**Background**

A hobby brand sells radio-control parts for model cars, boats and aircraft and for small robots. It needs a standard-size hobby servo: a closed unit that turns its output shaft to the angle commanded by the receiver. A contract maker will build 200,000 a year. This is the cheapest servo in the range, so cost weighs more than long life or fine precision.

**Goals**

- Travel of 90° each way from centre, with end stops beyond.
- Stall torque of at least 0.311 N·m at 6 V. The servo must bear its own stall.
- Working torque of 0.1 N·m, enough for 0.5 kg on a 20 mm horn.
- Speed of 400°/s at 6 V with a bare shaft.
- Lost motion at the shaft of no more than 1°.

**Constraints**

- It drops into the usual 41.5 × 20.5 mm opening in plate up to 3 mm thick, and is held by M3 screws on a 48 × 10 mm pattern.
- The shaft stands on the centre line, about 14 mm from the nearer pair of screws. The lead leaves at that end.
- Horns have a 25-tooth, 5.9 mm spline, 4 mm deep, and a central 2.6 mm self-tapping screw.
- No more than 32 mm deep behind the panel face and 22 mm high in front of it, horn screw included.
- No more than 50 g with its lead.
- Supply of 4.8 to 6 V from the receiver, 1 A at most, about 5 W at stall.
- Command: a pulse every 20 ms, with 1.5 ms for centre.
- Lead of at least 180 mm, ending in a three-way plug for 0.64 mm square pins at 2.54 mm pitch.
- Dry use, with dust from carpet and track. No protection from water is asked.

## Design

**From the horn back to the motor**

Half a kilogram on a 20 mm horn needs 0.5 × 9.81 × 0.02 = 0.098 N·m, which agrees with the 0.1 N·m asked. The speed of 400°/s is 66.7 rpm.

I take a bought brushed motor, 17 mm across and 17 mm long: 14,500 rpm, 2.75 mN·m and 0.85 A at stall on 6 V. I assume that the gearing passes on 60% of the torque. The ratio must then be at least 0.311 / (0.00275 × 0.6) = 188 for torque, and at most 14,500 / 66.7 = 217 for speed. I choose 215. Stall becomes 0.00275 × 215 × 0.6 = 0.355 N·m, and this is the load case for teeth, pins and stops. Working torque is 28% of it.

**Motor at one end, sensor under the shaft**

The motor could stand under the shaft and drive it through planetary stages. Three stages of 6:1 would do, but with three planets each they need nine planets and three carriers. The motor would also fill the shaft's axis, so the angle sensor would need its own gear pair, with backlash in the measured angle.

I stand the motor upright at the far end and put a potentiometer directly under the shaft. A deck separates them from a spur train above, which needs only four gears besides the motor pinion.

**Four stages in a 17.5 mm room**

Three spur stages would need about 6:1 each. At module 0.3 a 60-tooth wheel has an 18 mm pitch circle, and the top case is only 17.5 mm wide inside. So there are four stages: 10:50 and 10:50 at module 0.3, 10:35 at module 0.4 and 13:32 at module 0.5. Wheels that overlap stand at least 0.45 mm apart.

The last two stages carry the load, so they have 25° teeth with broad roots. At stall the output teeth see 0.355 / 0.008 = 44 N. If one acetal tooth takes it all at its tip, the root bears 6 × 44 × 0.92 / (4 × 1.07²) = 53 MPa, against a yield of about 65 MPa. Its partner is glass-filled nylon, so I make the acetal teeth 0.03 to 0.06 mm thicker than standard and the glass-filled ones 0.06 to 0.1 mm thinner, backlash included.

Steel gears would be stronger. The four gears hold about 2 cm³, so steel would add some 12 g and take the servo from 41 g to 53 g, over the limit. Plastic it is, with nylon and acetal alternating so that unlike materials mesh.

**A pin over the motor shaft**

Two pins carry the three compound gears. The long one stands between motor and output. The short one falls on the motor's own axis, where the deck is open for the pinion. It cannot move aside: the 15.4 mm wheel leaves about 1 mm to each wall. A bridge on the deck therefore spans the pinion and holds the pin, and the second gear is shaped like a hat to cover it.

The pins are 1.5 mm hardened bearing steel, pressed into the middle case and held at the top in sockets of the roof. The third gear loads the long pin with about 68 N, 6.5 mm above its lower support in a span of 8.9 mm. The moment is 68 × 6.5 × 2.4 / 8.9 = 119 N·mm, and the stress 32 × 119 / (π × 1.5³) = 360 MPa, which is low for this steel.

**The output and its sensor**

Wheel, shaft, spline and stop nub are one acetal moulding. It turns on a hollow spigot of the deck below and in a nylon bushing above, about 9 mm apart. Ball bearings would cut play but do not suit the cheapest servo in the range. The potentiometer's shaft comes up through the spigot, and two sprung jaws inside the gear grip its flats with 0.1 mm of interference. They pass on the angle without play and give way sideways, so the sensor carries hardly any bearing load.

The nub meets stops in the roof 95° each way. At stall it pushes with 0.355 / 0.0061 = 58 N.

**Three mouldings, four screws**

At 200,000 a year the case parts, gears and bushing are injection moulded. The ABS case divides at 4 mm and 24 mm above the underside. The middle part holds motor, sensor and both pin feet, so all gear centres but the upper supports lie in one moulding. Its wall is 1.05 mm, with 0.55° of draft inside and out. Four 2 × 28 mm screws pass through cover and middle case and reach 5.8 mm into the top case.

The brass motor pinion is turned and hobbed. The pins are headed from wire, hardened and ground.

**Board and lead**

A 35 × 15.4 mm board closes the motor room. The motor's tags and the potentiometer's legs are soldered straight into it, which saves five wires. It carries a controller, a 3.3 V regulator and an H-bridge rated at 4 A, against 0.85 A at stall. These parts are not in the model yet, and their room is still to be shown. A resettable fuse beside the supply wire's pad holds 1.1 A and trips at 2.2 A, so it passes a stall and opens on a short behind it. It holds less when warm, so its derating curve must be checked for 0.85 A. It adds up to 0.21 Ω to the motor's 6 / 0.85 = 7.06 Ω, which leaves a stall torque of 0.355 × 7.06 / 7.27 = 0.345 N·m.

Three 1.3 mm wires leave through a rubber grommet clamped between middle case and cover. They run about 200 mm to the plug. The lead sits only 3.3 mm above the underside, so the servo can tilt into its opening lead first. No wire crosses the moving joint.

**Building and opening it**

1. Screw the potentiometer under the deck.
2. Press the pinion onto the motor, solder the motor to the board, put glue in the motor's saddle, push both in from below and solder the sensor's legs and the lead.
3. Slide the first gear under the bridge and press in both pins.
4. Add the second gear, the output gear and then the third gear, whose wheel lies over the output's. Grease them.
5. Press the bushing into the top case and fit it, then the cover and screws.

With the four screws out, the last three gears lift off. The first gear stays trapped until its pin is drawn.

**Check against the brief**

- Travel: met. The stops lie 5° beyond each end, and the sensor's track spans 220°.
- Stall torque: 0.345 N·m expected behind the fuse. The target needs 54% efficiency and I assume 60%. To be tested.
- Bearing its own stall: to be tested, since the margin is thin. The first gear's small nylon teeth see up to 42 MPa, close to the yield of damp nylon, and the second gear's acetal pinion sees 55 of about 65 MPa. Gearing better than 60% loads the output teeth more: at 74% they reach 53 × 74 / 60 = 65 MPa. The controller must then cap the drive, or the teeth need wider faces.
- Working torque: met, at 29% of stall.
- Speed: 14,500 / 215 gives 404°/s before friction and the fuse's small drop. With 1% in hand a miss is likely, to be tested. The ratio must then come down, but not below 215 × 0.311 / 0.345 = 194, for the stall torque.
- Lost motion: missed. I estimate 1.4°, most of it from play in the last stage and its plain bearings. That is the price of moulded gears without ball bearings. For 1°, 8 × 0.4 × π / 180 = 0.056 mm of play must go at the output's pitch circle, which takes ball bearings and closer gears: will the buyer pay for them, or accept 1.4°? The model still has plain bearings and the looser gears.
- Opening: the case is 40.9 × 20.0 mm, so it fits 41.5 × 20.5 mm. Tilting the lead through 3 mm plate is to be tested.
- Screws, shaft position and spline: met. The shaft stands 24 − 10.25 = 13.75 mm from the nearer screws. The slots are 5.3 × 4.2 mm on 9.8 × 48.5 mm centres and take M3 on 48 × 10. The spline has 25 teeth, 5.9 mm across and 4 mm long, and a 2.05 mm pilot for the 2.6 mm screw.
- Depth and height: met, 27.3 of 32 mm behind the panel face and 19.6 of 22 mm in front.
- Mass: met, with about 41 g expected of 50 g allowed.
- Supply: at most 0.85 A and 6 × 0.85 = 5.1 W at stall. A motor reversed at full speed would draw up to 2 × 0.85 = 1.7 A for a moment, which breaks the 1 A limit. The controller therefore brakes it first by shorting its tags through the bridge, until the sensor shows the shaft at rest. The braking current runs round motor and bridge, not through the receiver, and the motor then starts from rest with 6 / 7.06 = 0.85 A. This costs some response, and the current is to be tested.
- Command: to be tested with the controller's program.
- Lead and plug: met, with about 200 mm of lead for the 180 mm asked and three sockets at 2.54 mm pitch.
- Dust: lips at the seams and the grommet keep it out, but the shaft has no seal. To be tested.
- Cost: not costed. Parts and moulds must be priced before release.

Other risks stay open. There is no clutch, so a crash or a horn forced by hand can strip teeth: does the buyer want a horn that gives way? Without pulses the servo goes limp: should it hold its last angle instead? A short, or a stall that lasts, could overheat the closed case and cause burns or fire. The fuse guards against the short but passes a stall, so the controller cuts that off: if the shaft stands still for 2 s at more than half drive, the bridge goes off for 8 s, or until the command calls for the other way. Under a steady command a stall then gives 5.1 × 2 / 10 = 1.0 W on average. The working load needs only 29% of the drive at 6 V, so it is held without a pause. A load above half the stall torque, 0.345 / 2 = 0.17 N·m at 6 V, is let go for those 8 s, and a model in flight could then crash. The buyer must say whether the controller should fall back to half drive instead. A stall at half drive or less is not cut off and gives up to 5.1 / 2 = 2.6 W for as long as it lasts. A bridge that fails switched on could still stall the motor against a stop at 0.85 A. That calls for a thermal cut-out, which the model lacks. How hot the case gets in each of these stalls is to be tested. Gear bores and spigot must be held to about ±0.015 mm, finer than ordinary moulding, so the tools need trimming at first shots.

design.py (build123d, millimetres) builds the pieces and their assembly, and ends with product, the parts list, where each made piece names the folder of its shop programs. Its other words: bodies: what moves as one, the first standing still; joins: how the copies of a body hold; joints: a tree, each at 0 in the pose drawn; couples: gears, screws, belts and cables; cables: drawn only; order: each copy with the way it comes from, and how far; show: about six seconds of the product at work; yearly: how many are made in a year; spec: the ratings, loads, sizes and flows of such a product; drives: what moves each axis; tools: tool points with their payload. Part 1 of 2:

FILE: design.py
"""Standard RC servo: three-part case, four spur stages, brushed motor, potentiometer, amplifier board and lead."""
import math
from collections import namedtuple

from build123d import *


# Case. Its three mouldings share one datum, the middle of the underside.
CASE_W, CASE_L, CORNER_R, TOP_CORNER_R = 19.6, 40.5, 1.2, 0.8  # at the upper seam
SEAM_LOW, SEAM_BEVEL, ROOF = 4, 0.25, 35.8
SEAM_HIGH = 24
DRAFT, BOSS_DRAFT, PIN_DRAFT = 0.55, 1, 0.6
WALL, FLOOR, DECK = 1.05, 1.3, 1.3
LIP_W, LIP_H, LIP_PLAY, LIP_BREAK = 0.9, 0.8, 0.03, 8.5  # locating lips at both seams
LEAD_IN = 0.3
CRUSH, CRUSH_W, CRUSH_RIBS = 0.1, 0.4, 6  # crush ribs: interference across, width, and number in a round seat
FLARE = (SEAM_HIGH - SEAM_LOW) * math.tan(math.radians(DRAFT))
BASE_W, BASE_L, BASE_R = CASE_W + 2 * FLARE, CASE_L + 2 * FLARE, CORNER_R + FLARE
ROOF_T, CEILING, DECK_UNDER = 1.1, 35.3, SEAM_HIGH - DECK
EDGE_R, FOOT_R, SOFT_R = 0.5, 1.3, 0.25
INNER_R, INNER_RIB = 0.35, 1.2  # inside corners and ribs

# Top of the case
SLOPE_FROM, SHOULDER = -1, 33.2
WEDGE_W, WEDGE_NOSE, WEDGE_FOOT, WEDGE_TOP, WEDGE_R, WEDGE_ANGLE = 16.4, -14.7, 32, 36.4, 1, 50
WEDGE_SPREAD, WEDGE_EDGE_R = 0.15, 0.2
WEDGE_RUN = 1 / math.tan(math.radians(WEDGE_ANGLE))
PAD_TOP, PAD_R = 37, 0.9
PAD_W, PAD_L, PAD_Y = 15.8, 11.4, -7.5
PLATE_W, PLATE_L, PLATE_Y = 16.8, 19.4, 9
BOSS_FOOT_D, BOSS_TOP_D, BOSS_TOP, SHAFT_HOLE = 13.6, 11.4, 38.5, 6.5
LABEL_W, LABEL_L, LABEL_T, LABEL_R = 14.4, 9.8, 0.1, 0.7

# Mounting flanges: the slots take the standard servo pattern, 48 x 10
FLANGE_L, FLANGE_W, FLANGE_Z, FLANGE_T, FLANGE_R = 55, 18.6, 27.3, 2.2, 1.2
SLOT_L, SLOT_W, SLOT_PITCH_X, SLOT_PITCH_Y = 5.3, 4.2, 9.8, 48.5
RIB_W, RIB_H, RIB_ROOT, RIB_TIP = 1.3, 2.8, 20, 27

# Case screws
SCREW_X, SCREW_Y = 7.6, 18.1
SCREW_D, SCREW_L, SCREW_HOLE, PILOT_D = 2, 28, 2.2, 1.55
SCREW_HEAD_D, SCREW_HEAD_H = 3.8, 1.66
NOTCH_R, NOTCH_H = 2.2, 1.8
POST_R, LEDGE_R = 2.1, 3.2  # screw bosses of the case and of the cover
CORNER_FREE = 2.4  # lips and board keep this far from a screw's axis
SCREWS = [(sx * SCREW_X, sy * SCREW_Y) for sx in (-1, 1) for sy in (-1, 1)]

# Gear train, 215:1 in all. The shift moves the pinion's teeth out and the wheel's in; the backlash comes off the wheel.
# The two loaded stages have broad-rooted 25 degree teeth, and favour thickens their acetal teeth at the cost of the glass-filled ones.
Stage = namedtuple("Stage", "module pinion wheel angle shift face backlash favour")
STAGE_1 = Stage(0.3, 10, 50, angle=20, shift=0.38, face=0.9, backlash=0.06, favour=0)  # module 0.3 is the finest hob
STAGE_2 = Stage(0.3, 10, 50, angle=20, shift=0.38, face=1.6, backlash=0.04, favour=0)
STAGE_3 = Stage(0.4, 10, 35, angle=25, shift=0.3, face=2.6, backlash=0.04, favour=0.06)
STAGE_4 = Stage(0.5, 13, 32, angle=25, shift=0.1, face=4.5, backlash=0.03, favour=-0.06)
OUT_Y = CASE_L / 2 - 10
MID_Y = OUT_Y - STAGE_4.module * (STAGE_4.pinion + STAGE_4.wheel) / 2
MOTOR_Y = MID_Y - STAGE_1.module * (STAGE_1.pinion + STAGE_1.wheel) / 2
THRUST_GAP, END_PLAY = 0.05, 0.1  # under each gear, and over the topmost of an axis
GEAR_GAP, STAGE_4_MESH = 0.45, 4  # between wheels that overlap, and the width that carries in the last stage
GEAR_1_Z = SEAM_HIGH + 0.3  # undersides
GEAR_2_Z = GEAR_1_Z + STAGE_1.face + GEAR_GAP
GEAR_3_Z = GEAR_2_Z + STAGE_2.face + GEAR_GAP
OUT_Z = GEAR_3_Z + STAGE_4_MESH - STAGE_4.face
TRAIN_TOP = OUT_Z + STAGE_4.face + GEAR_GAP + THRUST_GAP + STAGE_3.face
GEAR_1_H, GEAR_2_H, GEAR_3_H = GEAR_3_Z - THRUST_GAP - GEAR_1_Z, TRAIN_TOP - GEAR_2_Z, TRAIN_TOP - GEAR_3_Z
CUP_D, CUP_H = 4, 0.25  # under gear 1, which it pilots on the boss of the long pin
HAT_D, HAT_H, HAT_ROOM_D, HAT_ROOM_H = 9.6, 4.7, 7.8, 3.45  # gear 2 covers the bridge
SHROUD_D, SHROUD_GAP = 5.2, 0.3  # backs the teeth of its pinion, up to this far under the wheel of gear 3
DISH_D, DISH_H, DISH_DRAFT = 10.4, 1.5, 10  # in the top of gear 3
RELIEF_D, RELIEF_TOP = 15.2, 35.2  # in the roof over gear 3
WELL_D, WELL_H = 1.9, 0.2  # the sprue of gears 1 to 3 is cut off in a well, so that its stub stays under the face
GEAR_1_GATE_R, GEAR_2_GATE_R, GEAR_3_GATE_R = 3.6, 5.2, 3.1

# Gear pins: each is pressed into the middle case, and its top fits a socket of the top case without play
PIN_D, PIN_CHAMFER, PIN_GRIP, PIN_HEADROOM = 1.5, 0.2, 0.02, 0.1
PIN_PLAY, PIN_LEAD, ROOF_LEAD = 0.03, 0.15, 0.25  # of a gear on its pin; lead-ins of the bores and of the upper sockets
LONG_PIN_Z, LONG_PIN_L, SHORT_PIN_Z, SHORT_PIN_L = 22.5, 13.2, 26.5, 9.8
PIN_BOSS_D = 3.7
BRIDGE_D, BRIDGE_ROOM_D, BRIDGE_UNDER, BRIDGE_TOP = 7, 4.8, 25.9, 27.1  # carries the short pin over the motor pinion
BRIDGE_WALL_END, BRIDGE_ROOF_END = 1, 1.65  # from the motor axis toward gear 1

# Output: standard 25-tooth servo spline, 5.9 across
SPLINE_D, SPLINE_ROOT_D, SPLINE_TEETH, SPLINE_L, SPLINE_TOP = 5.9, 5.4, 25, 4, 42.7
BUSH_D, BUSH_H, BUSH_BORE, BUSH_GRIP, JOURNAL_PLAY = 9, 2, 6, 0.08, 0.09  # upper bearing; pressing it in closes the play to 0.05
NECK_D, HUB_D, HUB_DROP, RIM_D, WEB = 7.4, 8.8, 1.1, 12, 1.3
HUB_BORE, SPIGOT_PLAY, SPIGOT_TOP = 5.4, 0.06, 28.5  # lower bearing, on a spigot of the deck
SPIGOT_FOOT_D, SPIGOT_FLAT, SPIGOT_STEP = 6.8, 2.8, OUT_Z - HUB_DROP - THRUST_GAP  # its shoulder, on which the hub rests
JAW_D, JAW_W, JAW_TIP, JAW_ROOT, JAW_ROOF = 3.6, 2.4, 28.8, 33.3, 0.9  # two sprung jaws that turn the potentiometer
TRAVEL, STOP_ANGLE = 90, 95  # each way from centre
NUB_W, NUB_H, NUB_REACH = 2.4, 2.4, 7
STOP_W, STOP_FRONT, STOP_POCKET, STOP_FROM, STOP_GAP = 3.6, 1.5, 1.1, 5.2, 0.8
HORN_SCREW_D, HORN_SCREW_L, HORN_PILOT = 2.6, 8, 2.05
HORN_HEAD_D, HORN_HEAD_H, HORN_SCREW_PROUD = 5.5, 1.7, 2.5

# Motor
MOTOR_D, MOTOR_L, MOTOR_CAP_H, MOTOR_SKIN, MOTOR_SEAT = 17, 17, 1.5, 0.8, 22
MOTOR_BOSS_D, MOTOR_BOSS_H, MOTOR_SHAFT_D, MOTOR_SHAFT_L = 5, 1.3, 1.5, 3.6
TAG_X, TAG_W, TAG_T, TAG_L = 5.6, 1.2, 0.3, 2
MAGNET_T, MAGNET_L, ARMATURE_D, ARMATURE_L, ARMATURE_Z = 1.8, 11, 11.3, 7.5, -7
SEAT_PLAY, SEAT_RING_D, SADDLE_Z, SADDLE_ANGLE = 0.2, 7.4, 14, 48
PINION_L, PINION_BORE, KNURL_D = 2, 1.5, 1.6  # the motor shaft's knurl bites into the drilled bore
COMMUTATOR_D, BRUSH_Z, POLES, POLE_GAP, MAGNET_ARC = 3, -14.2, 3, 1.4, 130
COIL_R, COIL_W, COIL_L, COIL_END, SLEEVE_PLAY, UNIT_PLAY = 3.1, 2.8, 4.4, 1.6, 0.04, 0.2

# Potentiometer
POT_W, POT_H, POT_WALL, POT_COLLAR_D, POT_COLLAR_H, POT_SEAT = 11, 4.5, 1.2, 6, 1.1, 21
POT_SHAFT_D, POT_FLATS, POT_SHAFT_TOP, POT_SHAFT_FREE = 3, 2, 30.8, 0.4
POT_EAR, POT_EAR_W, POT_EAR_T, POT_SCREW_L, POT_PILOT_TOP = 7.9, 4.4, 1, 6, 23.1
POT_SWEEP = 220  # degrees of track
POT_PLAY, POT_KEY_X, POT_KEY_H = 0.05, 3.3, 1.2  # in its seat, and the two ribs that clock it
POT_LEG_Y, POT_LEG_W, POT_LEG_T, POT_LEG_TIP, POT_PITCH = -4, 0.8, 0.3, 2.8, 2.54  # its legs reach through the board

# Board
BOARD_W, BOARD_L, BOARD_T, BOARD_R = 15.4, 35, 1, 0.8
BOARD_BOSS_HOLE, TAG_HOLE, LEG_HOLE, WIRE_HOLE = 5.5, 1.5, 1.2, 0.8
LEAD_PAD_Y, LEAD_PAD_PITCH = 12.5, 2.2
FUSE_L, FUSE_W, FUSE_H, FUSE_Y = 4.5, 3.2, 0.8, 9.3  # on top of the board, between the pads of lead and potentiometer
BOARD_TOP, BOARD_RIB_X, BOARD_PLAY, BOARD_GUIDE = SEAM_LOW + BOARD_T, 6.6, 0.3, 0.1  # play above and below it, and at each edge

# Lead, grommet and plug (JR pattern, 2.54 mm pitch)
WIRE_D = 1.3
LEAD_Z = 3.3  # under the board, and so low that the servo tilts into the standard 41.5 x 20.5 opening
LEAD_SQUEEZE, NECK_SQUEEZE = 0.3, 0.4  # the grommet's slot is smaller than the lead, its neck higher than the notch
NECK_W, NECK_H, NECK_L, NECK_DRAFT = 6, 3, WALL + 0.05, 3
ANCHOR_W, ANCHOR_T, ANCHOR_LOW, ANCHOR_HIGH = 8.2, 1.5, FLOOR + 0.05, 6.2  # the grommet's flange inside the case
COLLAR_W, COLLAR_T, TAIL_L, TAIL_ROOT, TAIL_TIP = 7.6, 1, 4, (6.4, 3.2), (5.6, 2.8)  # outside it
PLUG_W, PLUG_L, PLUG_T, PLUG_PITCH, PLUG_BACK, PLUG_RAMP, PLUG_SWELL = 7.8, 14, 2.6, 2.54, 3.5, 1.5, 0.2
LATCH_Y, LATCH_GAP, LATCH_L, LATCH_SLIT = 5.2, 0.9, 3.4, 0.4
CELL_W, CELL_H, CONTACT_W, CONTACT_Y, CONTACT_L = 2, 1.7, 1.6, 0.8, 10
PLUG_KEY, PLUG_MOUTH, SOCKET_W = 0.5, 1, 0.7
WAYS = (-1, 0, 1)
PLUG_AT, PLUG_HEADING, PLUG_TILT = (58.8, -57.3, 0), -27, 58
# The ribbon's middle line from the grommet to the plug: x, y, z and its twist
RIBBON = [(-1.3, 31.5, 4.4, 20), (0.6, 37, 6.6, 55), (7, 38.2, 7.2, 65), (14, 38.3, 6.8, 62), (24, 39.3, 5, 52), (38, 41.3, 2.2, 28), (48, 47.4, 1.4, 5),
          (54.5, 52.5, 3, 0), (61.3, 54.8, 7, -15), (67.3, 52, 11, -45), (70.8, 43, 15, -75), (73, 35, 18, -65), (76.6, 25.5, 22, -75),
          (78.2, 17, 25, -110), (76.6, 0, 28, -155), (71, -18, 29, -180), (67.2, -32, 27, -180), (64.8, -41.5, 23, -180),
          (63.7, -47.3, 18.5, -180)]

Z, BELOW = (0, 0, 1), (0, 0, -1)
UP = (Align.CENTER, Align.CENTER, Align.MIN)
DOWN = (Align.CENTER, Align.CENTER, Align.MAX)


def level(z):
    """A sketch plane at height z, looking up."""
    return Plane.XY.offset(z)


def under(z):
    """A sketch plane at height z, looking down, with y as in the case."""
    return Plane((0, 0, z), x_dir=(-1, 0, 0), z_dir=(0, 0, -1))


def polar(radius, angle):
    return radius * math.cos(angle), radius * math.sin(angle)


def gear_outline(stage, teeth, shift, thicker, first_tooth):
    """Involute spur teeth with full-round roots; first_tooth is the direction of one tooth, in degrees."""
    module, alpha, pitch_r = stage.module, math.radians(stage.angle), stage.module * teeth / 2
    base_r, tip_r, root_r = pitch_r * math.cos(alpha), pitch_r + module * (1 + shift), pitch_r - module * (1.25 - shift)
    start_r = max(base_r, root_r + module * (1 - math.sin(alpha)) * 0.7)
    mid_r = start_r + 0.4 * (tip_r - start_r)
    thickness = module * (math.pi / 2 + 2 * shift * math.tan(alpha)) + thicker

    def half(radius):
        roll = math.acos(min(base_r / radius, 1))
        return thickness / (2 * pitch_r) + math.tan(alpha) - alpha - math.tan(roll) + roll

    step, foot = 2 * math.pi / teeth, half(start_r)
    with BuildLine() as tooth:
        for side in (-1, 1):
            ThreePointArc(*(polar(r, side * half(r)) for r in (start_r, mid_r, tip_r)))
        ThreePointArc(polar(tip_r, -half(tip_r)), (tip_r, 0), polar(tip_r, half(tip_r)))
        ThreePointArc(polar(start_r, foot), polar(root_r, step / 2), polar(start_r, step - foot))
    return Face(Wire([edge.rotate(Axis.Z, first_tooth + 360 * k / teeth) for k in range(teeth) for edge in tooth.edges()]))


def pinion_outline(stage, toward):
    """The stage's pinion, with a tooth toward its wheel."""
    return gear_outline(stage, stage.pinion, stage.shift, stage.favour, toward)


def wheel_outline(stage, toward):
    """The stage's wheel, with a gap toward its pinion."""
    return gear_outline(stage, stage.wheel, -stage.shift, -stage.favour - stage.backlash, toward + 180 / stage.wheel)


def ring_edges(shape, *heights):
    """The full circles of a shape at these heights."""
    return [e for e in shape.edges() if e.is_closed and any(math.isclose(e.position_at(0).Z, z, abs_tol=1e-3) for z in heights)]


def bore(diameter, z0, z1, mouths, lead=LEAD_IN, draft=0):
    """A cutter for a round hole from z0 to z1, with a lead-in at each height in mouths. With draft it narrows upward; diameter holds halfway."""
    lean = (z1 - z0) / 2 * math.tan(math.radians(draft))
    r0, r1 = diameter / 2 + lean, diameter / 2 - lean
    low = [(r0 + lead, z0), (r0, z0 + lead)] if z0 in mouths else [(r0, z0)]
    high = [(r1, z1 - lead), (r1 + lead, z1)] if z1 in mouths else [(r1, z1)]
    with BuildPart() as cutter:
        with BuildSketch(Plane.XZ):
            Polygon((0, z0), *low, *high, (0, z1), align=None)
        revolve(axis=Axis.Z)
    return cutter.part


def ribbed_seat(diameter, z0, z1):
    """A cutter for a seat that opens downward, in which crush ribs grip and centre a piece of this diameter."""
    with BuildPart() as cutter:
        add(bore(diameter + SEAT_PLAY, z0, z1, [z0]))
        with BuildSketch(level(z0 + LEAD_IN)):
            with PolarLocations(diameter / 2, CRUSH_RIBS):
                Rectangle(CRUSH_W, CRUSH_W)
            Circle((diameter - CRUSH) / 2, mode=Mode.SUBTRACT)
        extrude(amount=z1 - z0 - LEAD_IN, mode=Mode.SUBTRACT)
    return cutter.part


def lip(width, length, z):
    """The locating lip, standing at height z, that enters a case of this outer size; it stops short of the screw bosses."""
    inset = 2 * (WALL + LIP_PLAY)
    with BuildPart() as ring:
        Box(width - inset, length - inset, LIP_H, align=UP)
        Box(width - inset - 2 * LIP_W, length - inset - 2 * LIP_W, LIP_H, align=UP, mode=Mode.SUBTRACT)
        chamfer(ring.edges().group_by(Axis.Z)[-1], LEAD_IN)
        with Locations(*SCREWS):
            Box(2 * CORNER_FREE, 2 * CORNER_FREE, LIP_H, align=UP, mode=Mode.SUBTRACT)
    return Pos(0, 0, z) * ring.part


def roof_outline(shape, shoulder):
    """The edges round a sloping roof that comes down to the height shoulder, without the crease across it."""
    crease = Vector(0, SLOPE_FROM)
    return [e for e in shape.edges() if e.bounding_box().min.Z > shoulder - INNER_R and (Vector(e.center().X, e.center().Y) - crease).length > 1]


def gear_room():
    """The hollow of the top case."""
    with BuildPart() as room:
        with BuildSketch(level(SEAM_HIGH)):
            Rectangle(CASE_W - 2 * WALL, CASE_L - 2 * WALL)
        extrude(amount=ROOF - ROOF_T - SEAM_HIGH, taper=DRAFT)
        with BuildSketch(Plane.YZ):
            Polygon((-CASE_L / 2, SHOULDER - ROOF_T), (SLOPE_FROM, ROOF - ROOF_T), (-CASE_L / 2, ROOF - ROOF_T), align=None)
        extrude(amount=CASE_W, both=True, mode=Mode.SUBTRACT)
        fillet(roof_outline(room, SHOULDER - ROOF_T), INNER_R)
        nose, tail = WEDGE_NOSE + ROOF_T / 2, PLATE_Y + PLATE_L / 2 - ROOF_T
        with BuildSketch(Plane.YZ):
            Polygon((nose - (CEILING - WEDGE_FOOT) * WEDGE_RUN, WEDGE_FOOT), (tail, WEDGE_FOOT), (tail, CEILING), (nose, CEILING), align=None)
        extrude(amount=PLATE_W / 2 - WALL, both=True)
        fillet(room.edges().group_by(Axis.Z)[-1], INNER_R)
        with Locations((0, MID_Y, WEDGE_FOOT)):
            Cylinder(RELIEF_D / 2, RELIEF_TOP - WEDGE_FOOT, align=UP)
        with Locations(*[(x, y, SEAM_HIGH) for x, y in SCREWS]):
            rise = ROOF - SEAM_HIGH
            Cone(POST_R, POST_R + rise * math.tan(math.radians(PIN_DRAFT)), rise, align=UP, mode=Mode.SUBTRACT)
    return room.part


def flanges():
    """Both mounting flanges as one plate, with their four slots."""
    with BuildPart() as plate:
        with BuildSketch(level(FLANGE_Z)):
            RectangleRounded(FLANGE_W, FLANGE_L, FLANGE_R)
            with GridLocations(SLOT_PITCH_X, SLOT_PITCH_Y, 2, 2):
                SlotOverall(SLOT_L, SLOT_W, mode=Mode.SUBTRACT)
        extrude(amount=FLANGE_T)
        fillet(plate.edges().group_by(Axis.Z)[-1], SOFT_R)
    return plate.part


def wedge():
    """The level wedge for the label, with its slanted front."""
    with BuildPart() as block:
        for z, spread in ((WEDGE_FOOT, WEDGE_SPREAD), (WEDGE_TOP, 0)):
            nose = WEDGE_NOSE - (WEDGE_TOP - z) * WEDGE_RUN
            with BuildSketch(level(z)):
                with Locations((0, (nose + OUT_Y) / 2)):
                    Rectangle(WEDGE_W + 2 * spread, OUT_Y - nose)
        loft(ruled=True)
        fillet([e for e in block.edges() if e.center().Y < WEDGE_NOSE and WEDGE_FOOT + 1 < e.center().Z < WEDGE_TOP - 1], WEDGE_R)
        fillet([e for e in block.edges().group_by(Axis.Z)[-1] if e.center().Y < OUT_Y - 1], WEDGE_EDGE_R)
    return block.part


def make_top_case():
    flange_top, swell = FLANGE_Z + FLANGE_T, (FLANGE_Z - SEAM_HIGH) * math.tan(math.radians(DRAFT))
    with BuildPart() as case:
        # Shell with its sloping roof
        for plane, height, draft in ((level(FLANGE_Z), ROOF - FLANGE_Z, BOSS_DRAFT), (under(FLANGE_Z), FLANGE_Z - SEAM_HIGH, DRAFT)):
            with BuildSketch(plane):
                RectangleRounded(CASE_W + 2 * swell, CASE_L + 2 * swell, TOP_CORNER_R + swell)
            extrude(amount=height, taper=draft)
        with BuildSketch(Plane.YZ):
            Polygon((-CASE_L / 2, SHOULDER), (SLOPE_FROM, ROOF), (-CASE_L / 2, ROOF), align=None)
        extrude(amount=CASE_W, both=True, mode=Mode.SUBTRACT)
        fillet(roof_outline(case, SHOULDER), EDGE_R)
        add(wedge())
        # Label pad, shaft plate and shaft boss
        with BuildSketch(level(ROOF)):
            with Locations((0, PAD_Y)):
                RectangleRounded(PAD_W, PAD_L, PAD_R)
            with Locations((0, PLATE_Y)):
                RectangleRounded(PLATE_W, PLATE_L, PAD_R)
        extrude(amount=PAD_TOP - ROOF)
        fillet(case.edges().group_by(Axis.Z)[-1], SOFT_R)
        with Locations((0, OUT_Y, PAD_TOP)):
            Cone(BOSS_FOOT_D / 2, BOSS_TOP_D / 2, BOSS_TOP - PAD_TOP, align=UP)
        fillet(case.faces().sort_by(Axis.Z)[-1].edges(), SOFT_R)
        # Flanges and their ribs
        add(flanges())
        with BuildSketch(Plane.YZ):
            Polygon((-RIB_TIP, flange_top), (RIB_TIP, flange_top), (RIB_ROOT, flange_top + RIB_H), (-RIB_ROOT, flange_top + RIB_H), align=None)
        extrude(amount=RIB_W / 2, both=True)
        # Gear room, screw pilots and the seat of the bushing
        add(gear_room(), mode=Mode.SUBTRACT)
        for x, y in SCREWS:
            with Locations((x, y)):
                add(bore(PILOT_D, SEAM_HIGH, (ROOF if y > 0 else SHOULDER) - ROOF_T, [SEAM_HIGH], draft=PIN_DRAFT), mode=Mode.SUBTRACT)
        with Locations((0, OUT_Y)):
            add(bore(BUSH_D - BUSH_GRIP, CEILING, CEILING + BUSH_H, [CEILING]), mode=Mode.SUBTRACT)
            add(bore(SHAFT_HOLE, CEILING, BOSS_TOP, []), mode=Mode.SUBTRACT)
        # Upper sockets of the pins, chamfered clear of the teeth
        for y, gear_top, pin_top in ((MID_Y, TRAIN_TOP - DISH_H, LONG_PIN_Z + LONG_PIN_L), (MOTOR_Y, TRAIN_TOP, SHORT_PIN_Z + SHORT_PIN_L)):
            mouth = gear_top + END_PLAY
            with Locations((0, y, mouth)):
                Cylinder(PIN_BOSS_D / 2, CEILING - mouth, align=UP)
            chamfer(ring_edges(case, mouth), INNER_R)
            with Locations((0, y)):
                add(bore(PIN_D, mouth, pin_top + PIN_HEADROOM, [mouth], ROOF_LEAD), mode=Mode.SUBTRACT)
        # Boxed end stops for the nub of the output gear
        stop_z, stop_l = OUT_Z + STAGE_4.face + STOP_GAP, CASE_W / 2 - WALL / 2 - STOP_FROM
        with BuildSketch(level(stop_z)):
            with Locations(Location((0, OUT_Y), 90 - STOP_ANGLE)):
                with Locations((STOP_FROM, -NUB_W / 2)):
                    Rectangle(stop_l, STOP_W, align=(Align.MIN, Align.MAX))
                with Locations((STOP_FROM + INNER_RIB, -NUB_W / 2 - STOP_FRONT)):
                    Rectangle(stop_l, STOP_POCKET, align=(Align.MIN, Align.MAX), mode=Mode.SUBTRACT)
            mirror(about=Plane.YZ)
        extrude(amount=CEILING - stop_z, dir=Z)
    return case.part


def motor_room():
    """The hollow of the middle case, with a screw tube in each corner."""
    rise = DECK_UNDER - SEAM_LOW
    with BuildPart() as room:
        with BuildSketch(level(SEAM_LOW)):
            Rectangle(BASE_W - 2 * WALL, BASE_L - 2 * WALL)
        extrude(amount=rise, taper=DRAFT)
        fillet(room.edges().group_by(Axis.Z)[-1], INNER_R)
        with Locations(*[(x, y, SEAM_LOW) for x, y in SCREWS]):
            Cone(POST_R, POST_R + rise * math.tan(math.radians(DRAFT)), rise, align=UP, mode=Mode.SUBTRACT)
    return room.part


def pinion_room():
    """The hollow under the bridge, about the motor's axis."""
    return bore(BRIDGE_ROOM_D, MOTOR_SEAT, BRIDGE_UNDER, [], draft=BOSS_DRAFT)


def make_middle_case():
    waist, collar_top = (SEAM_LOW + SEAM_HIGH) / 2, POT_SEAT + POT_COLLAR_H + SEAT_PLAY
    pot_screw_y, ear_top = OUT_Y - POT_EAR, POT_SEAT - POT_H + POT_EAR_T
    with BuildPart() as case:
        with BuildSketch(level(SEAM_LOW)):
            RectangleRounded(BASE_W, BASE_L, BASE_R)
        extrude(amount=SEAM_HIGH - SEAM_LOW, taper=DRAFT)
        add(motor_room(), mode=Mode.SUBTRACT)
        # Screw holes, cored from both ends
        with Locations(*[(x, y, waist) for x, y in SCREWS]):
            Cone(SCREW_HOLE / 2, (SCREW_HOLE + FLARE) / 2, SEAM_HIGH - waist, align=UP, mode=Mode.SUBTRACT)
            Cone((SCREW_HOLE + FLARE) / 2, SCREW_HOLE / 2, waist - SEAM_LOW, align=DOWN, mode=Mode.SUBTRACT)
        # Saddle for the motor, tied to both walls
        saddle_r = (MOTOR_D + SEAT_PLAY) / 2
        end_x, end_y = polar(saddle_r, math.radians(90 - SADDLE_ANGLE))
        back_x = math.sqrt((saddle_r + INNER_RIB) ** 2 - (end_y + INNER_RIB) ** 2)
        wall_x, tie_y, tie_back = CASE_W / 2 - WALL / 2, MOTOR_Y + end_y, MOTOR_Y + end_y + INNER_RIB
        with BuildSketch(under(DECK_UNDER)):
            with BuildLine():
                ThreePointArc((-end_x, tie_y), (0, MOTOR_Y + saddle_r), (end_x, tie_y))
                Polyline((end_x, tie_y), (wall_x, tie_y), (wall_x, tie_back), (back_x, tie_back))
                ThreePointArc((back_x, tie_back), (0, MOTOR_Y + saddle_r + INNER_RIB), (-back_x, tie_back))
                Polyline((-back_x, tie_back), (-wall_x, tie_back), (-wall_x, tie_y), (-end_x, tie_y))
            make_face()
        extrude(amount=DECK_UNDER - SADDLE_Z, taper=PIN_DRAFT)
        # Seats of motor and potentiometer and the foot of the long pin
        with BuildSketch(under(DECK_UNDER)):
            with Locations((0, MOTOR_Y)):
                Circle(SEAT_RING_D / 2)
            with Locations((0, MID_Y)):
                Circle(PIN_BOSS_D / 2)
        extrude(amount=DECK_UNDER - MOTOR_SEAT)
        with BuildSketch(under(DECK_UNDER)):
            with Locations((0, OUT_Y)):
                Circle(POT_COLLAR_D / 2 + INNER_RIB)
        extrude(amount=DECK_UNDER - POT_SEAT, taper=BOSS_DRAFT)
        # Boss of the potentiometer's screw and its tie to the saddle
        with BuildSketch(under(DECK_UNDER)):
            with Locations((0, pot_screw_y)):
                Circle(POST_R)
                Rectangle(INNER_RIB, pot_screw_y - MID_Y - INNER_RIB / 4, align=(Align.CENTER, Align.MAX))
        extrude(amount=DECK_UNDER - ear_top, taper=BOSS_DRAFT)
        with Locations((0, pot_screw_y)):
            add(bore(PILOT_D, ear_top, POT_PILOT_TOP, [ear_top], draft=PIN_DRAFT), mode=Mode.SUBTRACT)
        # Two ribs from the end wall that clock the potentiometer
        key_y, key_z, wall_y = OUT_Y + POT_W / 2 + POT_PLAY, POT_SEAT - POT_KEY_H, CASE_L / 2 - WALL / 2
        with BuildSketch(under(DECK_UNDER)):
            with Locations((-POT_KEY_X, key_y), (POT_KEY_X, key_y)):
                Rectangle(INNER_RIB, wall_y - key_y, align=(Align.CENTER, Align.MIN))
        extrude(amount=DECK_UNDER - key_z, taper=PIN_DRAFT)
        chamfer(case.edges().filter_by(Axis.X).filter_by_position(Axis.Z, key_z - 0.01, key_z + 0.01).group_by(Axis.Y)[0], LEAD_IN)
        # Side ribs: their feet guide the board's edges, their steps catch it in a knock
        guide_x, step_z = BOARD_W / 2 + BOARD_GUIDE, BOARD_TOP + BOARD_PLAY
        with BuildSketch(under(DECK_UNDER)):
            with Locations(*[(side * (BOARD_RIB_X + wall_x) / 2, OUT_Y) for side in (-1, 1)]):
                Rectangle(wall_x - BOARD_RIB_X, INNER_RIB)
        extrude(amount=DECK_UNDER - SEAM_LOW, taper=DRAFT)
        with BuildSketch(Plane.XZ.offset(-OUT_Y)):
            Polygon((0, SEAM_LOW), (guide_x + LEAD_IN, SEAM_LOW), (guide_x, SEAM_LOW + LEAD_IN), (guide_x, step_z), (0, step_z), align=None)
            mirror(about=Plane.YZ)
        extrude(amount=INNER_RIB, both=True, mode=Mode.SUBTRACT)
        # Lip for the top case, broken where gear 1 passes
        add(lip(CASE_W, CASE_L, SEAM_HIGH))
        with Locations((0, MID_Y, SEAM_HIGH)):
            Box(CASE_W, LIP_BREAK, LIP_H, align=UP, mode=Mode.SUBTRACT)
        # Bridge over the motor pinion, open toward gear 1, with the socket of the short pin
        bridge_seat = GEAR_2_Z + HAT_ROOM_H - THRUST_GAP
        with BuildSketch(level(SEAM_HIGH)):
            with Locations((0, MOTOR_Y)):
                Circle(BRIDGE_D / 2)
            with Locations((0, MOTOR_Y + BRIDGE_WALL_END)):
                Rectangle(BRIDGE_D, BRIDGE_D, align=(Align.CENTER, Align.MIN), mode=Mode.SUBTRACT)
        extrude(amount=BRIDGE_TOP - SEAM_HIGH, taper=BOSS_DRAFT)
        with Locations((0, MOTOR_Y)):
            add(ribbed_seat(MOTOR_BOSS_D, MOTOR_SEAT, MOTOR_SEAT + MOTOR_BOSS_H + SEAT_PLAY), mode=Mode.SUBTRACT)
            add(pinion_room(), mode=Mode.SUBTRACT)
        with Locations((0, MOTOR_Y, BRIDGE_UNDER)):
            Cylinder(BRIDGE_ROOF_END, bridge_seat - BRIDGE_UNDER, align=UP)
        with Locations((0, MOTOR_Y)):
            add(bore(PIN_D - PIN_GRIP, SHORT_PIN_Z, bridge_seat, [bridge_seat], PIN_LEAD), mode=Mode.SUBTRACT)
        # Thrust face and socket of the long pin
        thrust = GEAR_1_Z + CUP_H - THRUST_GAP
        with Locations((0, MID_Y, SEAM_HIGH)):
            Cylinder(PIN_BOSS_D / 2, thrust - SEAM_HIGH, align=UP)
        with Locations((0, MID_Y)):
            add(bore(PIN_D - PIN_GRIP, LONG_PIN_Z, thrust, [thrust], PIN_LEAD), mode=Mode.SUBTRACT)
        # Hollow spigot on which the output gear turns, with a rib to each side wall and to the end wall
        for way, half in (((1, 0, 0), CASE_W / 2), ((0, 1, 0), CASE_L / 2 - OUT_Y), ((-1, 0, 0), CASE_W / 2)):
            reach = half - WALL - LIP_PLAY - LEAD_IN
            with BuildSketch(Plane((0, OUT_Y, 0), x_dir=way, z_dir=Vector(way).cross(Vector(Z)))):
                Polygon((0, SEAM_HIGH), (reach, SEAM_HIGH), (reach, SEAM_HIGH + LIP_H), (HUB_D / 2, SPIGOT_STEP - GEAR_GAP), (0, SPIGOT_STEP - GEAR_GAP), align=None)
            extrude(amount=INNER_RIB / 2, both=True)
        with BuildSketch(level(SEAM_HIGH)):
            with Locations((0, OUT_Y)):
                Circle(SPIGOT_FOOT_D / 2)
            with Locations((0, OUT_Y - SPIGOT_FLAT)):  # the flat lets gear 1 in
                Rectangle(SPIGOT_FOOT_D, SPIGOT_FOOT_D, align=(Align.CENTER, Align.MAX), mode=Mode.SUBTRACT)
        extrude(amount=SPIGOT_STEP - SEAM_HIGH, taper=BOSS_DRAFT)
        with Locations((0, OUT_Y, SPIGOT_STEP)):
            Cylinder((HUB_BORE - SPIGOT_PLAY) / 2, SPIGOT_TOP - SPIGOT_STEP, align=UP)
        chamfer(case.edges().filter_by_position(Axis.Z, SPIGOT_TOP, SPIGOT_TOP), LEAD_IN)
        with Locations((0, OUT_Y)):
            add(bore(POT_COLLAR_D + POT_PLAY, POT_SEAT, collar_top, [POT_SEAT]), mode=Mode.SUBTRACT)
            add(bore(POT_SHAFT_D + POT_SHAFT_FREE, collar_top, SPIGOT_TOP, [collar_top], draft=PIN_DRAFT), mode=Mode.SUBTRACT)
        add(grommet_notch(), mode=Mode.SUBTRACT)
    return case.part


def neck_outline(height):
    """The grommet's neck and its notch, about the lead: widest at the seam."""
    seam, lean = SEAM_LOW - LEAD_Z, math.tan(math.radians(NECK_DRAFT))
    side = [(NECK_W / 2 - abs(z - seam) * lean, z) for z in (-height / 2, seam, height / 2)]
    with BuildSketch() as neck:
        Polygon(*side, *[(-x, z) for x, z in reversed(side)], align=None)
    return neck.sketch


def grommet_notch():
    """A cutter for the notch that the middle case and the cover share"""
    with BuildPart() as cutter:
        with BuildSketch(Plane((0, BASE_L / 2, LEAD_Z), x_dir=(1, 0, 0), z_dir=(0, -1, 0))):
            add(neck_outline(NECK_H))
        extrude(amount=NECK_L + WALL / 2, both=True)
    return cutter.part


def tray():
    """The hollow of the bottom cover."""
    inset, depth = 2 * (WALL + LIP_PLAY + LIP_W), SEAM_LOW - FLOOR
    with BuildPart() as room:
        with Locations((0, 0, FLOOR)):
            Box(BASE_W - inset, BASE_L - inset, depth, align=UP)
        fillet(room.edges().group_by(Axis.Z)[0], EDGE_R)
        with Locations(*[(x, y, FLOOR) for x, y in SCREWS]):
            Cone(LEDGE_R + depth * math.tan(math.radians(BOSS_DRAFT)), LEDGE_R, depth - BOARD_PLAY, align=UP, mode=Mode.SUBTRACT)
            Cylinder(POST_R, depth, align=UP, mode=Mode.SUBTRACT)
        with Locations((0, BASE_L / 2 - WALL, FLOOR)):  # pocket for the grommet's flange
            Box(LIP_BREAK, 2 * ANCHOR_T, depth, align=(Align.CENTER, Align.MAX, Align.MIN))
    return room.part


def make_bottom_cover():
    with BuildPart() as cover:
        with BuildSketch(under(SEAM_LOW)):
            RectangleRounded(BASE_W, BASE_L, BASE_R)
        extrude(amount=SEAM_LOW, taper=BOSS_DRAFT)
        fillet(cover.edges().group_by(Axis.Z)[0], FOOT_R)
        chamfer(cover.edges().group_by(Axis.Z)[-1], SEAM_BEVEL)
        # Tray, with a ledge in each corner that catches the board in a knock
        add(tray(), mode=Mode.SUBTRACT)
        # Lip for the middle case, broken at the grommet and at the ribs that guide the board
        add(lip(BASE_W, BASE_L, SEAM_LOW))
        with Locations((0, CASE_L / 2, SEAM_LOW)):
            Box(LIP_BREAK, LIP_BREAK, LIP_H, align=UP, mode=Mode.SUBTRACT)
        with Locations((0, OUT_Y, SEAM_LOW)):
            Box(BASE_W, INNER_RIB + 2 * LEAD_IN, LIP_H, align=UP, mode=Mode.SUBTRACT)
        add(grommet_notch(), mode=Mode.SUBTRACT)
        # Open corner notches for the screw heads
        with BuildSketch():
            with Locations(*[(x + math.copysign(NOTCH_R, x), y + math.copysign(NOTCH_R, y)) for x, y in SCREWS]):
                RectangleRounded(4 * NOTCH_R, 4 * NOTCH_R, NOTCH_R)
        extrude(amount=NOTCH_H, mode=Mode.SUBTRACT)
        with Locations(*SCREWS):
            add(bore(SCREW_HOLE, NOTCH_H, SEAM_LOW, []), mode=Mode.SUBTRACT)
    return cover.part


def make_motor_pinion():
    """Brass, pressed on the motor shaft"""
    with BuildPart() as pinion:
        extrude(pinion_outline(STAGE_1, 0), amount=PINION_L, dir=Z)
        add(bore(PINION_BORE, 0, PINION_L, []), mode=Mode.SUBTRACT)
    return pinion.part


def make_first_gear():
    """Lies lowest on the long pin, which is pressed in through it from above"""
    with BuildPart() as gear:
        extrude(wheel_outline(STAGE_1, -90), amount=STAGE_1.face, dir=Z)
        extrude(pinion_outline(STAGE_2, -90), amount=GEAR_1_H, dir=Z)
        add(bore(CUP_D, 0, CUP_H, [0], PIN_LEAD), mode=Mode.SUBTRACT)
        add(bore(PIN_D + PIN_PLAY, CUP_H, GEAR_1_H, [GEAR_1_H], PIN_LEAD), mode=Mode.SUBTRACT)
        with Locations((GEAR_1_GATE_R, 0)):
            Cylinder(WELL_D / 2, WELL_H, align=UP, mode=Mode.SUBTRACT)
    return gear.part


def make_second_gear():
    """Shaped like a hat over the bridge"""
    face = STAGE_2.face
    with BuildPart() as gear:
        extrude(wheel_outline(STAGE_2, 90), amount=face, dir=Z)
        with BuildSketch(level(face)):
            Circle(HAT_D / 2)
        extrude(amount=HAT_H - face, taper=BOSS_DRAFT)
        fillet(ring_edges(gear, face, HAT_H), INNER_R)
        with BuildSketch(level(HAT_H)):
            Circle(SHROUD_D / 2)
        extrude(amount=GEAR_2_H - STAGE_3.face - SHROUD_GAP - HAT_H, taper=BOSS_DRAFT)
        extrude(pinion_outline(STAGE_3, 90), amount=GEAR_2_H, dir=Z)
        with BuildSketch():
            Circle(HAT_ROOM_D / 2)
        extrude(amount=HAT_ROOM_H, taper=BOSS_DRAFT, mode=Mode.SUBTRACT)
        fillet(ring_edges(gear, HAT_ROOM_H), INNER_R)
        add(bore(PIN_D + PIN_PLAY, HAT_ROOM_H, GEAR_2_H, [HAT_ROOM_H], PIN_LEAD), mode=Mode.SUBTRACT)
        with Locations((GEAR_2_GATE_R, 0)):
            Cylinder(WELL_D / 2, WELL_H, align=UP, mode=Mode.SUBTRACT)
    return gear.part


def make_third_gear():
    """Wheel on top, pinion hanging down to the output gear"""
    face = STAGE_3.face
    with BuildPart() as gear:
        extrude(pinion_outline(STAGE_4, 90), amount=GEAR_3_H - face, dir=Z)
        with BuildSketch(level(GEAR_3_H - face)):
            add(wheel_outline(STAGE_3, -90))
        extrude(amount=face, dir=Z)
        with BuildSketch(under(GEAR_3_H)):
            Circle(DISH_D / 2)
        extrude(amount=DISH_H, taper=DISH_DRAFT, mode=Mode.SUBTRACT)
        fillet(ring_edges(gear, GEAR_3_H - DISH_H), INNER_R)
        with Locations((GEAR_3_GATE_R, 0, GEAR_3_H - DISH_H)):  # pad for the sprue
            Cylinder(WELL_D / 2, DISH_H - WELL_H, align=UP)
        add(bore(PIN_D + PIN_PLAY, 0, GEAR_3_H - DISH_H, [0], PIN_LEAD), mode=Mode.SUBTRACT)
    return gear.part


def make_output_gear():
    face, top, shoulder = STAGE_4.face, SPLINE_TOP - OUT_Z, CEILING - END_PLAY - OUT_Z
    tip, root, grip = JAW_TIP - OUT_Z, JAW_ROOT - OUT_Z, (POT_FLATS - CRUSH) / 2
    with BuildPart() as gear:
        # Wheel, cored out from below, and its hub
        extrude(wheel_outline(STAGE_4, -90), amount=face, dir=Z)
        with BuildSketch():
            Circle(RIM_D / 2)
        extrude(amount=face - WEB, taper=BOSS_DRAFT, mode=Mode.SUBTRACT)
        with BuildSketch(under(face - WEB)):
            Circle(HUB_D / 2)
        extrude(amount=face - WEB + HUB_DROP, taper=BOSS_DRAFT)
        # Neck, stop nub and journal
        with BuildSketch(level(face)):
            Circle(NECK_D / 2)
        extrude(amount=shoulder - face, taper=PIN_DRAFT)
        fillet(ring_edges(gear, face - WEB, face), INNER_R)
        with BuildSketch(level(face)):
            Rectangle(NUB_W, NUB_REACH, align=(Align.CENTER, Align.MIN))
        extrude(amount=NUB_H)
        with Locations((0, 0, shoulder)):
            Cylinder((BUSH_BORE - JOURNAL_PLAY) / 2, top - SPLINE_L - shoulder, align=UP)
        # Spline
        step = 2 * math.pi / SPLINE_TEETH
        flank = (SPLINE_D + SPLINE_ROOT_D) / 4
        with BuildSketch(level(top - SPLINE_L)):
            with BuildLine():
                for k in range(2 * SPLINE_TEETH):
                    crest = (SPLINE_ROOT_D if k % 2 else SPLINE_D) / 2
                    ThreePointArc(polar(flank, (k - 0.5) * step / 2), polar(crest, k * step / 2), polar(flank, (k + 0.5) * step / 2))
            make_face()
        extrude(amount=SPLINE_L)
        with BuildSketch(Plane.XZ):
            Polygon((SPLINE_D / 2 - LEAD_IN, top), (SPLINE_D / 2 + LEAD_IN, top - 2 * LEAD_IN), (SPLINE_D / 2 + LEAD_IN, top), align=None)
        revolve(axis=Axis.Z, mode=Mode.SUBTRACT)
        # Bearing bore and pilot of the horn screw
        add(bore(HUB_BORE, -HUB_DROP, tip, [-HUB_DROP], PIN_CHAMFER), mode=Mode.SUBTRACT)
        add(bore(HORN_PILOT, root + JAW_ROOF, top, [top], draft=-PIN_DRAFT), mode=Mode.SUBTRACT)
        # Two jaws spring on the potentiometer's flats: they pass its angle on without play, and give way sideways and lengthwise
        with BuildSketch(level(tip)):
            Circle(HUB_BORE / 2)
        extrude(amount=root - tip, taper=PIN_DRAFT, mode=Mode.SUBTRACT)
        with BuildSketch(level(tip)):
            Circle(JAW_D / 2)
            Rectangle(JAW_D, JAW_W, mode=Mode.INTERSECT)
        extrude(amount=root - tip)
        with BuildSketch(Plane.XZ):
            Polygon((0, tip), (grip + PIN_CHAMFER, tip), (grip, tip + LEAD_IN), (grip, root), (0, root), align=None)
            mirror(about=Plane.YZ)
        extrude(amount=JAW_D / 2, both=True, mode=Mode.SUBTRACT)
    return gear.part


def make_bushing():
    """Upper bearing of the output"""
    with BuildPart() as bush:
        Cylinder(BUSH_D / 2, BUSH_H, align=UP)
        chamfer(bush.edges().group_by(Axis.Z)[-1], LEAD_IN)
        add(bore(BUSH_BORE, 0, BUSH_H, [0], PIN_CHAMFER), mode=Mode.SUBTRACT)
    return bush.part


def gear_pin(length):
    with BuildPart() as pin:
        Cylinder(PIN_D / 2, length, align=UP)
        chamfer(pin.edges().filter_by(GeomType.CIRCLE), PIN_CHAMFER)
    return pin.part


def make_long_pin():
    return gear_pin(LONG_PIN_L)


def make_short_pin():
    return gear_pin(SHORT_PIN_L)


def make_label():
    with BuildPart() as label:
        with BuildSketch():
            RectangleRounded(LABEL_W, LABEL_L, LABEL_R)
        extrude(amount=LABEL_T)
    return label.part


def make_grommet():
    """Drawn free: the cover clamps its neck onto the lead. Origin on the lead's middle line, in the outer face of the case"""
    with BuildPart() as grommet:
        with BuildSketch(Plane.XZ):
            add(neck_outline(NECK_H + NECK_SQUEEZE))
        extrude(amount=NECK_L)
        with BuildSketch(Plane.XZ.offset(NECK_L)):
            with Locations((0, (ANCHOR_LOW + ANCHOR_HIGH) / 2 - LEAD_Z)):
                RectangleRounded(ANCHOR_W, ANCHOR_HIGH - ANCHOR_LOW, EDGE_R)
        extrude(amount=ANCHOR_T)
        with BuildSketch(Plane.XZ):
            RectangleRounded(COLLAR_W, NECK_H + NECK_SQUEEZE, EDGE_R)
        extrude(amount=-COLLAR_T)
        for y, size in ((COLLAR_T, TAIL_ROOT), (COLLAR_T + TAIL_L, TAIL_TIP)):
            with BuildSketch(Plane.XZ.offset(-y)):
                RectangleRounded(*size, PAD_R)
        loft(ruled=True)
        with BuildSketch(Plane.XZ):
            SlotOverall(3 * WIRE_D - LEAD_SQUEEZE, WIRE_D - LEAD_SQUEEZE)
        extrude(amount=2 * TAIL_L, both=True, mode=Mode.SUBTRACT)
    return grommet.part


def board_outline():
    with BuildSketch() as outline:
        Rectangle(BOARD_W, BOARD_L)
        with Locations(*SCREWS):
            Rectangle(2 * CORNER_FREE, 2 * CORNER_FREE, mode=Mode.SUBTRACT)
        fillet(outline.vertices(), BOARD_R)
    return outline.sketch


TAG_PADS = [(side * TAG_X, MOTOR_Y) for side in (-1, 1)]
LEAD_PADS = [(k * LEAD_PAD_PITCH, LEAD_PAD_Y) for k in WAYS]
POT_PADS = [(k * POT_PITCH, OUT_Y + POT_LEG_Y) for k in WAYS]


def make_board():
    """The bare amplifier board"""
    with BuildPart() as board:
        with BuildSketch():
            add(board_outline())
            with Locations((0, MOTOR_Y)):
                Circle(BOARD_BOSS_HOLE / 2, mode=Mode.SUBTRACT)
            with Locations(*TAG_PADS):
                Circle(TAG_HOLE / 2, mode=Mode.SUBTRACT)
            with Locations(*POT_PADS):
                Circle(LEG_HOLE / 2, mode=Mode.SUBTRACT)
            with Locations(*LEAD_PADS):
                Circle(WIRE_HOLE / 2, mode=Mode.SUBTRACT)
        extrude(amount=BOARD_T)
    return board.part


def make_fuse():
    """Resettable fuse of the supply, soldered flat on the board"""
    with BuildPart() as fuse:
        Box(FUSE_L, FUSE_W, FUSE_H, align=UP)
    return fuse.part


# The bought motor: all its parts have their origin in the middle of its front face
def make_motor_can():
    length = MOTOR_L - MOTOR_CAP_H
    with BuildPart() as can:
        Cylinder(MOTOR_D / 2, length, align=DOWN)
        fillet(can.edges().group_by(Axis.Z)[-1], MOTOR_SKIN)
        with Locations((0, 0, -MOTOR_SKIN)):
            Cylinder(MOTOR_D / 2 - MOTOR_SKIN, length, align=DOWN, mode=Mode.SUBTRACT)
        Cylinder(MOTOR_BOSS_D / 2, MOTOR_BOSS_H, align=UP)
        chamfer(can.edges().group_by(Axis.Z)[-1], LEAD_IN)
        add(bore(MOTOR_SHAFT_D + SLEEVE_PLAY, -MOTOR_SKIN, MOTOR_BOSS_H, []), mode=Mode.SUBTRACT)
    return can.part


def make_motor_magnet():
    outer = MOTOR_D / 2 - MOTOR_SKIN
    with BuildPart() as magnet:
        with BuildSketch(Plane.XZ):
            with Locations((outer - MAGNET_T / 2, ARMATURE_Z)):
                Rectangle(MAGNET_T, MAGNET_L)
        revolve(axis=Axis.Z, revolution_arc=MAGNET_ARC)
    return magnet.part


def make_motor_cap():
    with BuildPart() as cap:
        with Locations((0, 0, -MOTOR_L)):
            Cylinder(MOTOR_D / 2, MOTOR_CAP_H, align=UP)
            Cylinder(MOTOR_D / 2 - MOTOR_SKIN, MOTOR_CAP_H + 1, align=UP)
            Cylinder(MOTOR_BOSS_D / 2, MOTOR_BOSS_H, align=DOWN)
        with Locations((0, 0, MOTOR_CAP_H - MOTOR_L)):
            Cylinder(MOTOR_D / 2 - 2 * MOTOR_SKIN, 1, align=UP, mode=Mode.SUBTRACT)
        add(bore(MOTOR_SHAFT_D + SLEEVE_PLAY, -MOTOR_L - 0.5, MOTOR_CAP_H - MOTOR_L, []), mode=Mode.SUBTRACT)
        with Locations((-TAG_X, 0, -MOTOR_L), (TAG_X, 0, -MOTOR_L)):
            Box(TAG_T, TAG_W, MOTOR_CAP_H, align=UP, mode=Mode.SUBTRACT)
    return cap.part


def make_motor_tag():
    """Solder tag with its brush arm, which reaches the commutator."""
    with BuildPart() as tag:
        with Locations((TAG_X, 0, -MOTOR_L - TAG_L)):
            Box(TAG_T, TAG_W, TAG_L + MOTOR_L + BRUSH_Z + TAG_T, align=UP)
        with Locations((TAG_X, 0, BRUSH_Z)):
            Box(TAG_X - COMMUTATOR_D / 2, TAG_W, TAG_T, align=(Align.MAX, Align.CENTER, Align.MIN))
    return tag.part


def make_motor_rotor():
    with BuildPart() as rotor:
        with Locations((0, 0, MOTOR_SHAFT_L)):
            Cylinder(MOTOR_SHAFT_D / 2, MOTOR_SHAFT_L + MOTOR_L + 0.4, align=DOWN)
        chamfer(rotor.edges().filter_by(GeomType.CIRCLE), PIN_CHAMFER)
        # Straight knurl under the pinion, drawn plain at its crests
        with Locations((0, 0, MOTOR_SHAFT_L - PINION_L)):
            Cylinder(KNURL_D / 2, PINION_L - 2 * PIN_CHAMFER, align=UP)
        # Poles with their coils, and the commutator
        with BuildSketch(level(ARMATURE_Z)):
            Circle(ARMATURE_D / 2)
            with PolarLocations(ARMATURE_D / 2, POLES):
                Rectangle(ARMATURE_D / 2, POLE_GAP, mode=Mode.SUBTRACT)
        extrude(amount=ARMATURE_L / 2, both=True)
        with BuildSketch(level(ARMATURE_Z)):
            with PolarLocations(COIL_R, POLES, start_angle=180 / POLES):
                RectangleRounded(COIL_W, COIL_L, COIL_END / 2)
        extrude(amount=ARMATURE_L / 2 + COIL_END, both=True)
        with Locations((0, 0, MOTOR_CAP_H - MOTOR_L + UNIT_PLAY / 2)):
            Cylinder(COMMUTATOR_D / 2, MOTOR_L - MOTOR_CAP_H - MOTOR_SKIN - UNIT_PLAY, align=UP)
    return rotor.part

# The bought potentiometer: origin in the middle of its seating face
def make_pot_body():
    with BuildPart() as body:
        with BuildSketch():
            RectangleRounded(POT_W, POT_W, POT_WALL)
        extrude(amount=-POT_H)
        Cylinder(POT_COLLAR_D / 2, POT_COLLAR_H, align=UP)
        chamfer(body.edges().group_by(Axis.Z)[-1], LEAD_IN)
        with BuildSketch(level(-POT_H)):
            SlotCenterPoint((0, -POT_W / 2), (0, -POT_EAR), POT_EAR_W)
            with Locations((0, -POT_EAR)):
                Circle(SCREW_HOLE / 2, mode=Mode.SUBTRACT)
        extrude(amount=POT_EAR_T)
        with Locations(*[(k * POT_PITCH, POT_LEG_Y, -POT_H) for k in WAYS]):
            Box(POT_LEG_W, POT_LEG_T, POT_EAR_T, align=UP, mode=Mode.SUBTRACT)
        add(bore(POT_W - 2 * POT_WALL, POT_WALL - POT_H, -POT_WALL, []), mode=Mode.SUBTRACT)
        add(bore(POT_SHAFT_D + SLEEVE_PLAY, -POT_WALL, POT_COLLAR_H, []), mode=Mode.SUBTRACT)
    return body.part


def make_pot_leg():
    """Pointed, to find its hole in the board."""
    with BuildPart() as leg:
        with Locations((0, 0, POT_LEG_TIP - POT_SEAT)):
            Box(POT_LEG_W, POT_LEG_T, POT_SEAT - POT_H + POT_EAR_T - POT_LEG_TIP, align=UP)
        chamfer(leg.edges().filter_by(Axis.Y).group_by(Axis.Z)[0], LEAD_IN)
    return leg.part


def make_pot_shaft():
    top, flats_from = POT_SHAFT_TOP - POT_SEAT, SPIGOT_TOP - POT_SHAFT_FREE - POT_SEAT
    wiper_z = POT_WALL - POT_H + UNIT_PLAY / 2
    with BuildPart() as shaft:
        with Locations((0, 0, wiper_z)):
            Cylinder(POT_W / 2 - POT_WALL - UNIT_PLAY, POT_H - 2 * POT_WALL - UNIT_PLAY, align=UP)
            Cylinder(POT_SHAFT_D / 2, top - wiper_z, align=UP)
        with Locations(*[(side * (POT_FLATS + POT_SHAFT_D) / 2, 0, flats_from) for side in (-1, 1)]):
            Box(POT_SHAFT_D, POT_SHAFT_D, top, align=UP, mode=Mode.SUBTRACT)
        chamfer(shaft.edges().group_by(Axis.Z)[-1], LEAD_IN)
    return shaft.part


def tapping_screw(diameter, length, head_d, head_h):
    """Domed head with a cross recess; origin under the head."""
    r, rim = diameter / 2, 0.45 * head_h
    with BuildPart() as screw:
        with BuildSketch(Plane.XZ):
            with BuildLine():
                Polyline((0, head_h), (0, -length), (0.2 * r, -length), (r, 0.8 * diameter - length), (r, 0), (head_d / 2, 0), (head_d / 2, rim))
                ThreePointArc((head_d / 2, rim), (0.42 * head_d, 0.76 * head_h), (0.25 * head_d, head_h))
                Line((0.25 * head_d, head_h), (0, head_h))
            make_face()
        revolve(axis=Axis.Z)
        for plane in (Plane.XZ, Plane.YZ):
            with BuildSketch(plane):
                Polygon((-0.1 * head_d, 0.15 * head_h), (0.1 * head_d, 0.15 * head_h), (0.31 * head_d, head_h), (-0.31 * head_d, head_h), align=None)
            extrude(amount=0.065 * head_d, both=True, mode=Mode.SUBTRACT)
        with Locations((0, 0, head_h)):
            Cone(0.05 * head_d, 0.19 * head_d, 0.85 * head_h, align=DOWN, mode=Mode.SUBTRACT)
    return screw.part


def make_case_screw():
    return tapping_screw(SCREW_D, SCREW_L, SCREW_HEAD_D, SCREW_HEAD_H)


def make_pot_screw():
    return tapping_screw(SCREW_D, POT_SCREW_L, SCREW_HEAD_D, SCREW_HEAD_H)


def make_horn_screw():
    return tapping_screw(HORN_SCREW_D, HORN_SCREW_L, HORN_HEAD_D, HORN_HEAD_H)


def make_plug_housing():
    """Origin at the lower edge of the nose; the wires enter along -y."""
    cells = [k * PLUG_PITCH for k in WAYS]
    with BuildPart() as plug:
        Box(PLUG_W, PLUG_L, PLUG_T, align=(Align.CENTER, Align.MIN, Align.MIN))
        chamfer(plug.edges().filter_by(Axis.Y).group_by(Axis.Z)[0], PLUG_KEY)  # the key
        for y, swell in ((PLUG_L - PLUG_BACK - PLUG_RAMP, 0), (PLUG_L - PLUG_BACK, PLUG_SWELL), (PLUG_L, PLUG_SWELL)):
            with BuildSketch(Plane.XZ.offset(-y)):
                Rectangle(PLUG_W + swell, PLUG_T + 2 * swell, align=(Align.CENTER, Align.MIN))
        loft(ruled=True)
        with Locations(*[(x, CONTACT_Y, PLUG_T / 2) for x in cells]):
            Box(CELL_W, PLUG_L, CELL_H, align=(Align.CENTER, Align.MIN, Align.CENTER), mode=Mode.SUBTRACT)
            Box(PLUG_MOUTH, 2 * CONTACT_Y, PLUG_MOUTH, mode=Mode.SUBTRACT)
        # Three latch tongues
        with BuildSketch(level(PLUG_T)):
            with Locations((0, LATCH_Y)):
                Rectangle(PLUG_W, LATCH_GAP, align=(Align.CENTER, Align.MIN))
            with Locations(*[(k * PLUG_PITCH / 2, LATCH_Y) for k in (-3, -1, 1, 3)]):
                Rectangle(LATCH_SLIT, LATCH_L, align=(Align.CENTER, Align.MIN))
        extrude(amount=-PLUG_T / 4, mode=Mode.SUBTRACT)
    return plug.part


def make_plug_contact():
    """Socket for a 0.64 mm square pin, with its crimp barrel"""
    with BuildPart() as contact:
        with BuildSketch(Plane.XZ):
            Rectangle(CONTACT_W, CELL_H)
            Rectangle(SOCKET_W, SOCKET_W, mode=Mode.SUBTRACT)
        extrude(amount=-CONTACT_L / 2)
        with BuildSketch(Plane.XZ.offset(-CONTACT_L / 2)):
            Circle(WIRE_D / 2)
        extrude(amount=-CONTACT_L / 2)
    return contact.part


PLUG_PLACE = Location(PLUG_AT, (0, 0, PLUG_HEADING)) * Location((0, 0, 0), (PLUG_TILT, 0, 0))


def on_case(point, way):
    return ["case", [round(v, 2) for v in Vector(point)], [round(v, 3) for v in Vector(way).normalized()]]


def lead_wire(k):
    """The way of one core, from its pad to its contact: k is -1 for ground, 0 for supply, 1 for the signal."""
    grommet_in, grommet_out = BASE_L / 2 - NECK_L - ANCHOR_T, BASE_L / 2 + COLLAR_T + TAIL_L
    back, crimp = ((PLUG_PLACE * Pos(k * PLUG_PITCH, y, PLUG_T / 2)).position for y in (PLUG_L, CONTACT_Y + CONTACT_L))
    middle = [Vector(0, grommet_out, LEAD_Z), *(Vector(p[:3]) for p in RIBBON), (PLUG_PLACE * Pos(0, PLUG_L, PLUG_T / 2)).position]
    way = [on_case((*LEAD_PADS[k + 1], SEAM_LOW), (0, 1, -0.4)),
           on_case((k * WIRE_D, grommet_in, LEAD_Z), (0, 1, 0)), on_case((k * WIRE_D, grommet_out, LEAD_Z), (0, 1, 0))]
    for before, here, after, (*_, twist) in zip(middle, middle[1:], middle[2:], RIBBON):
        ahead = ((here - before).normalized() + (after - here).normalized()).normalized()
        across = ahead.cross(Vector(0, 0, 1)).normalized().rotate(Axis((0, 0, 0), ahead), -twist)
        way.append(on_case(here + across * k * WIRE_D, ahead))
    return way + [on_case(back, crimp - back), on_case(crimp, crimp - back)]
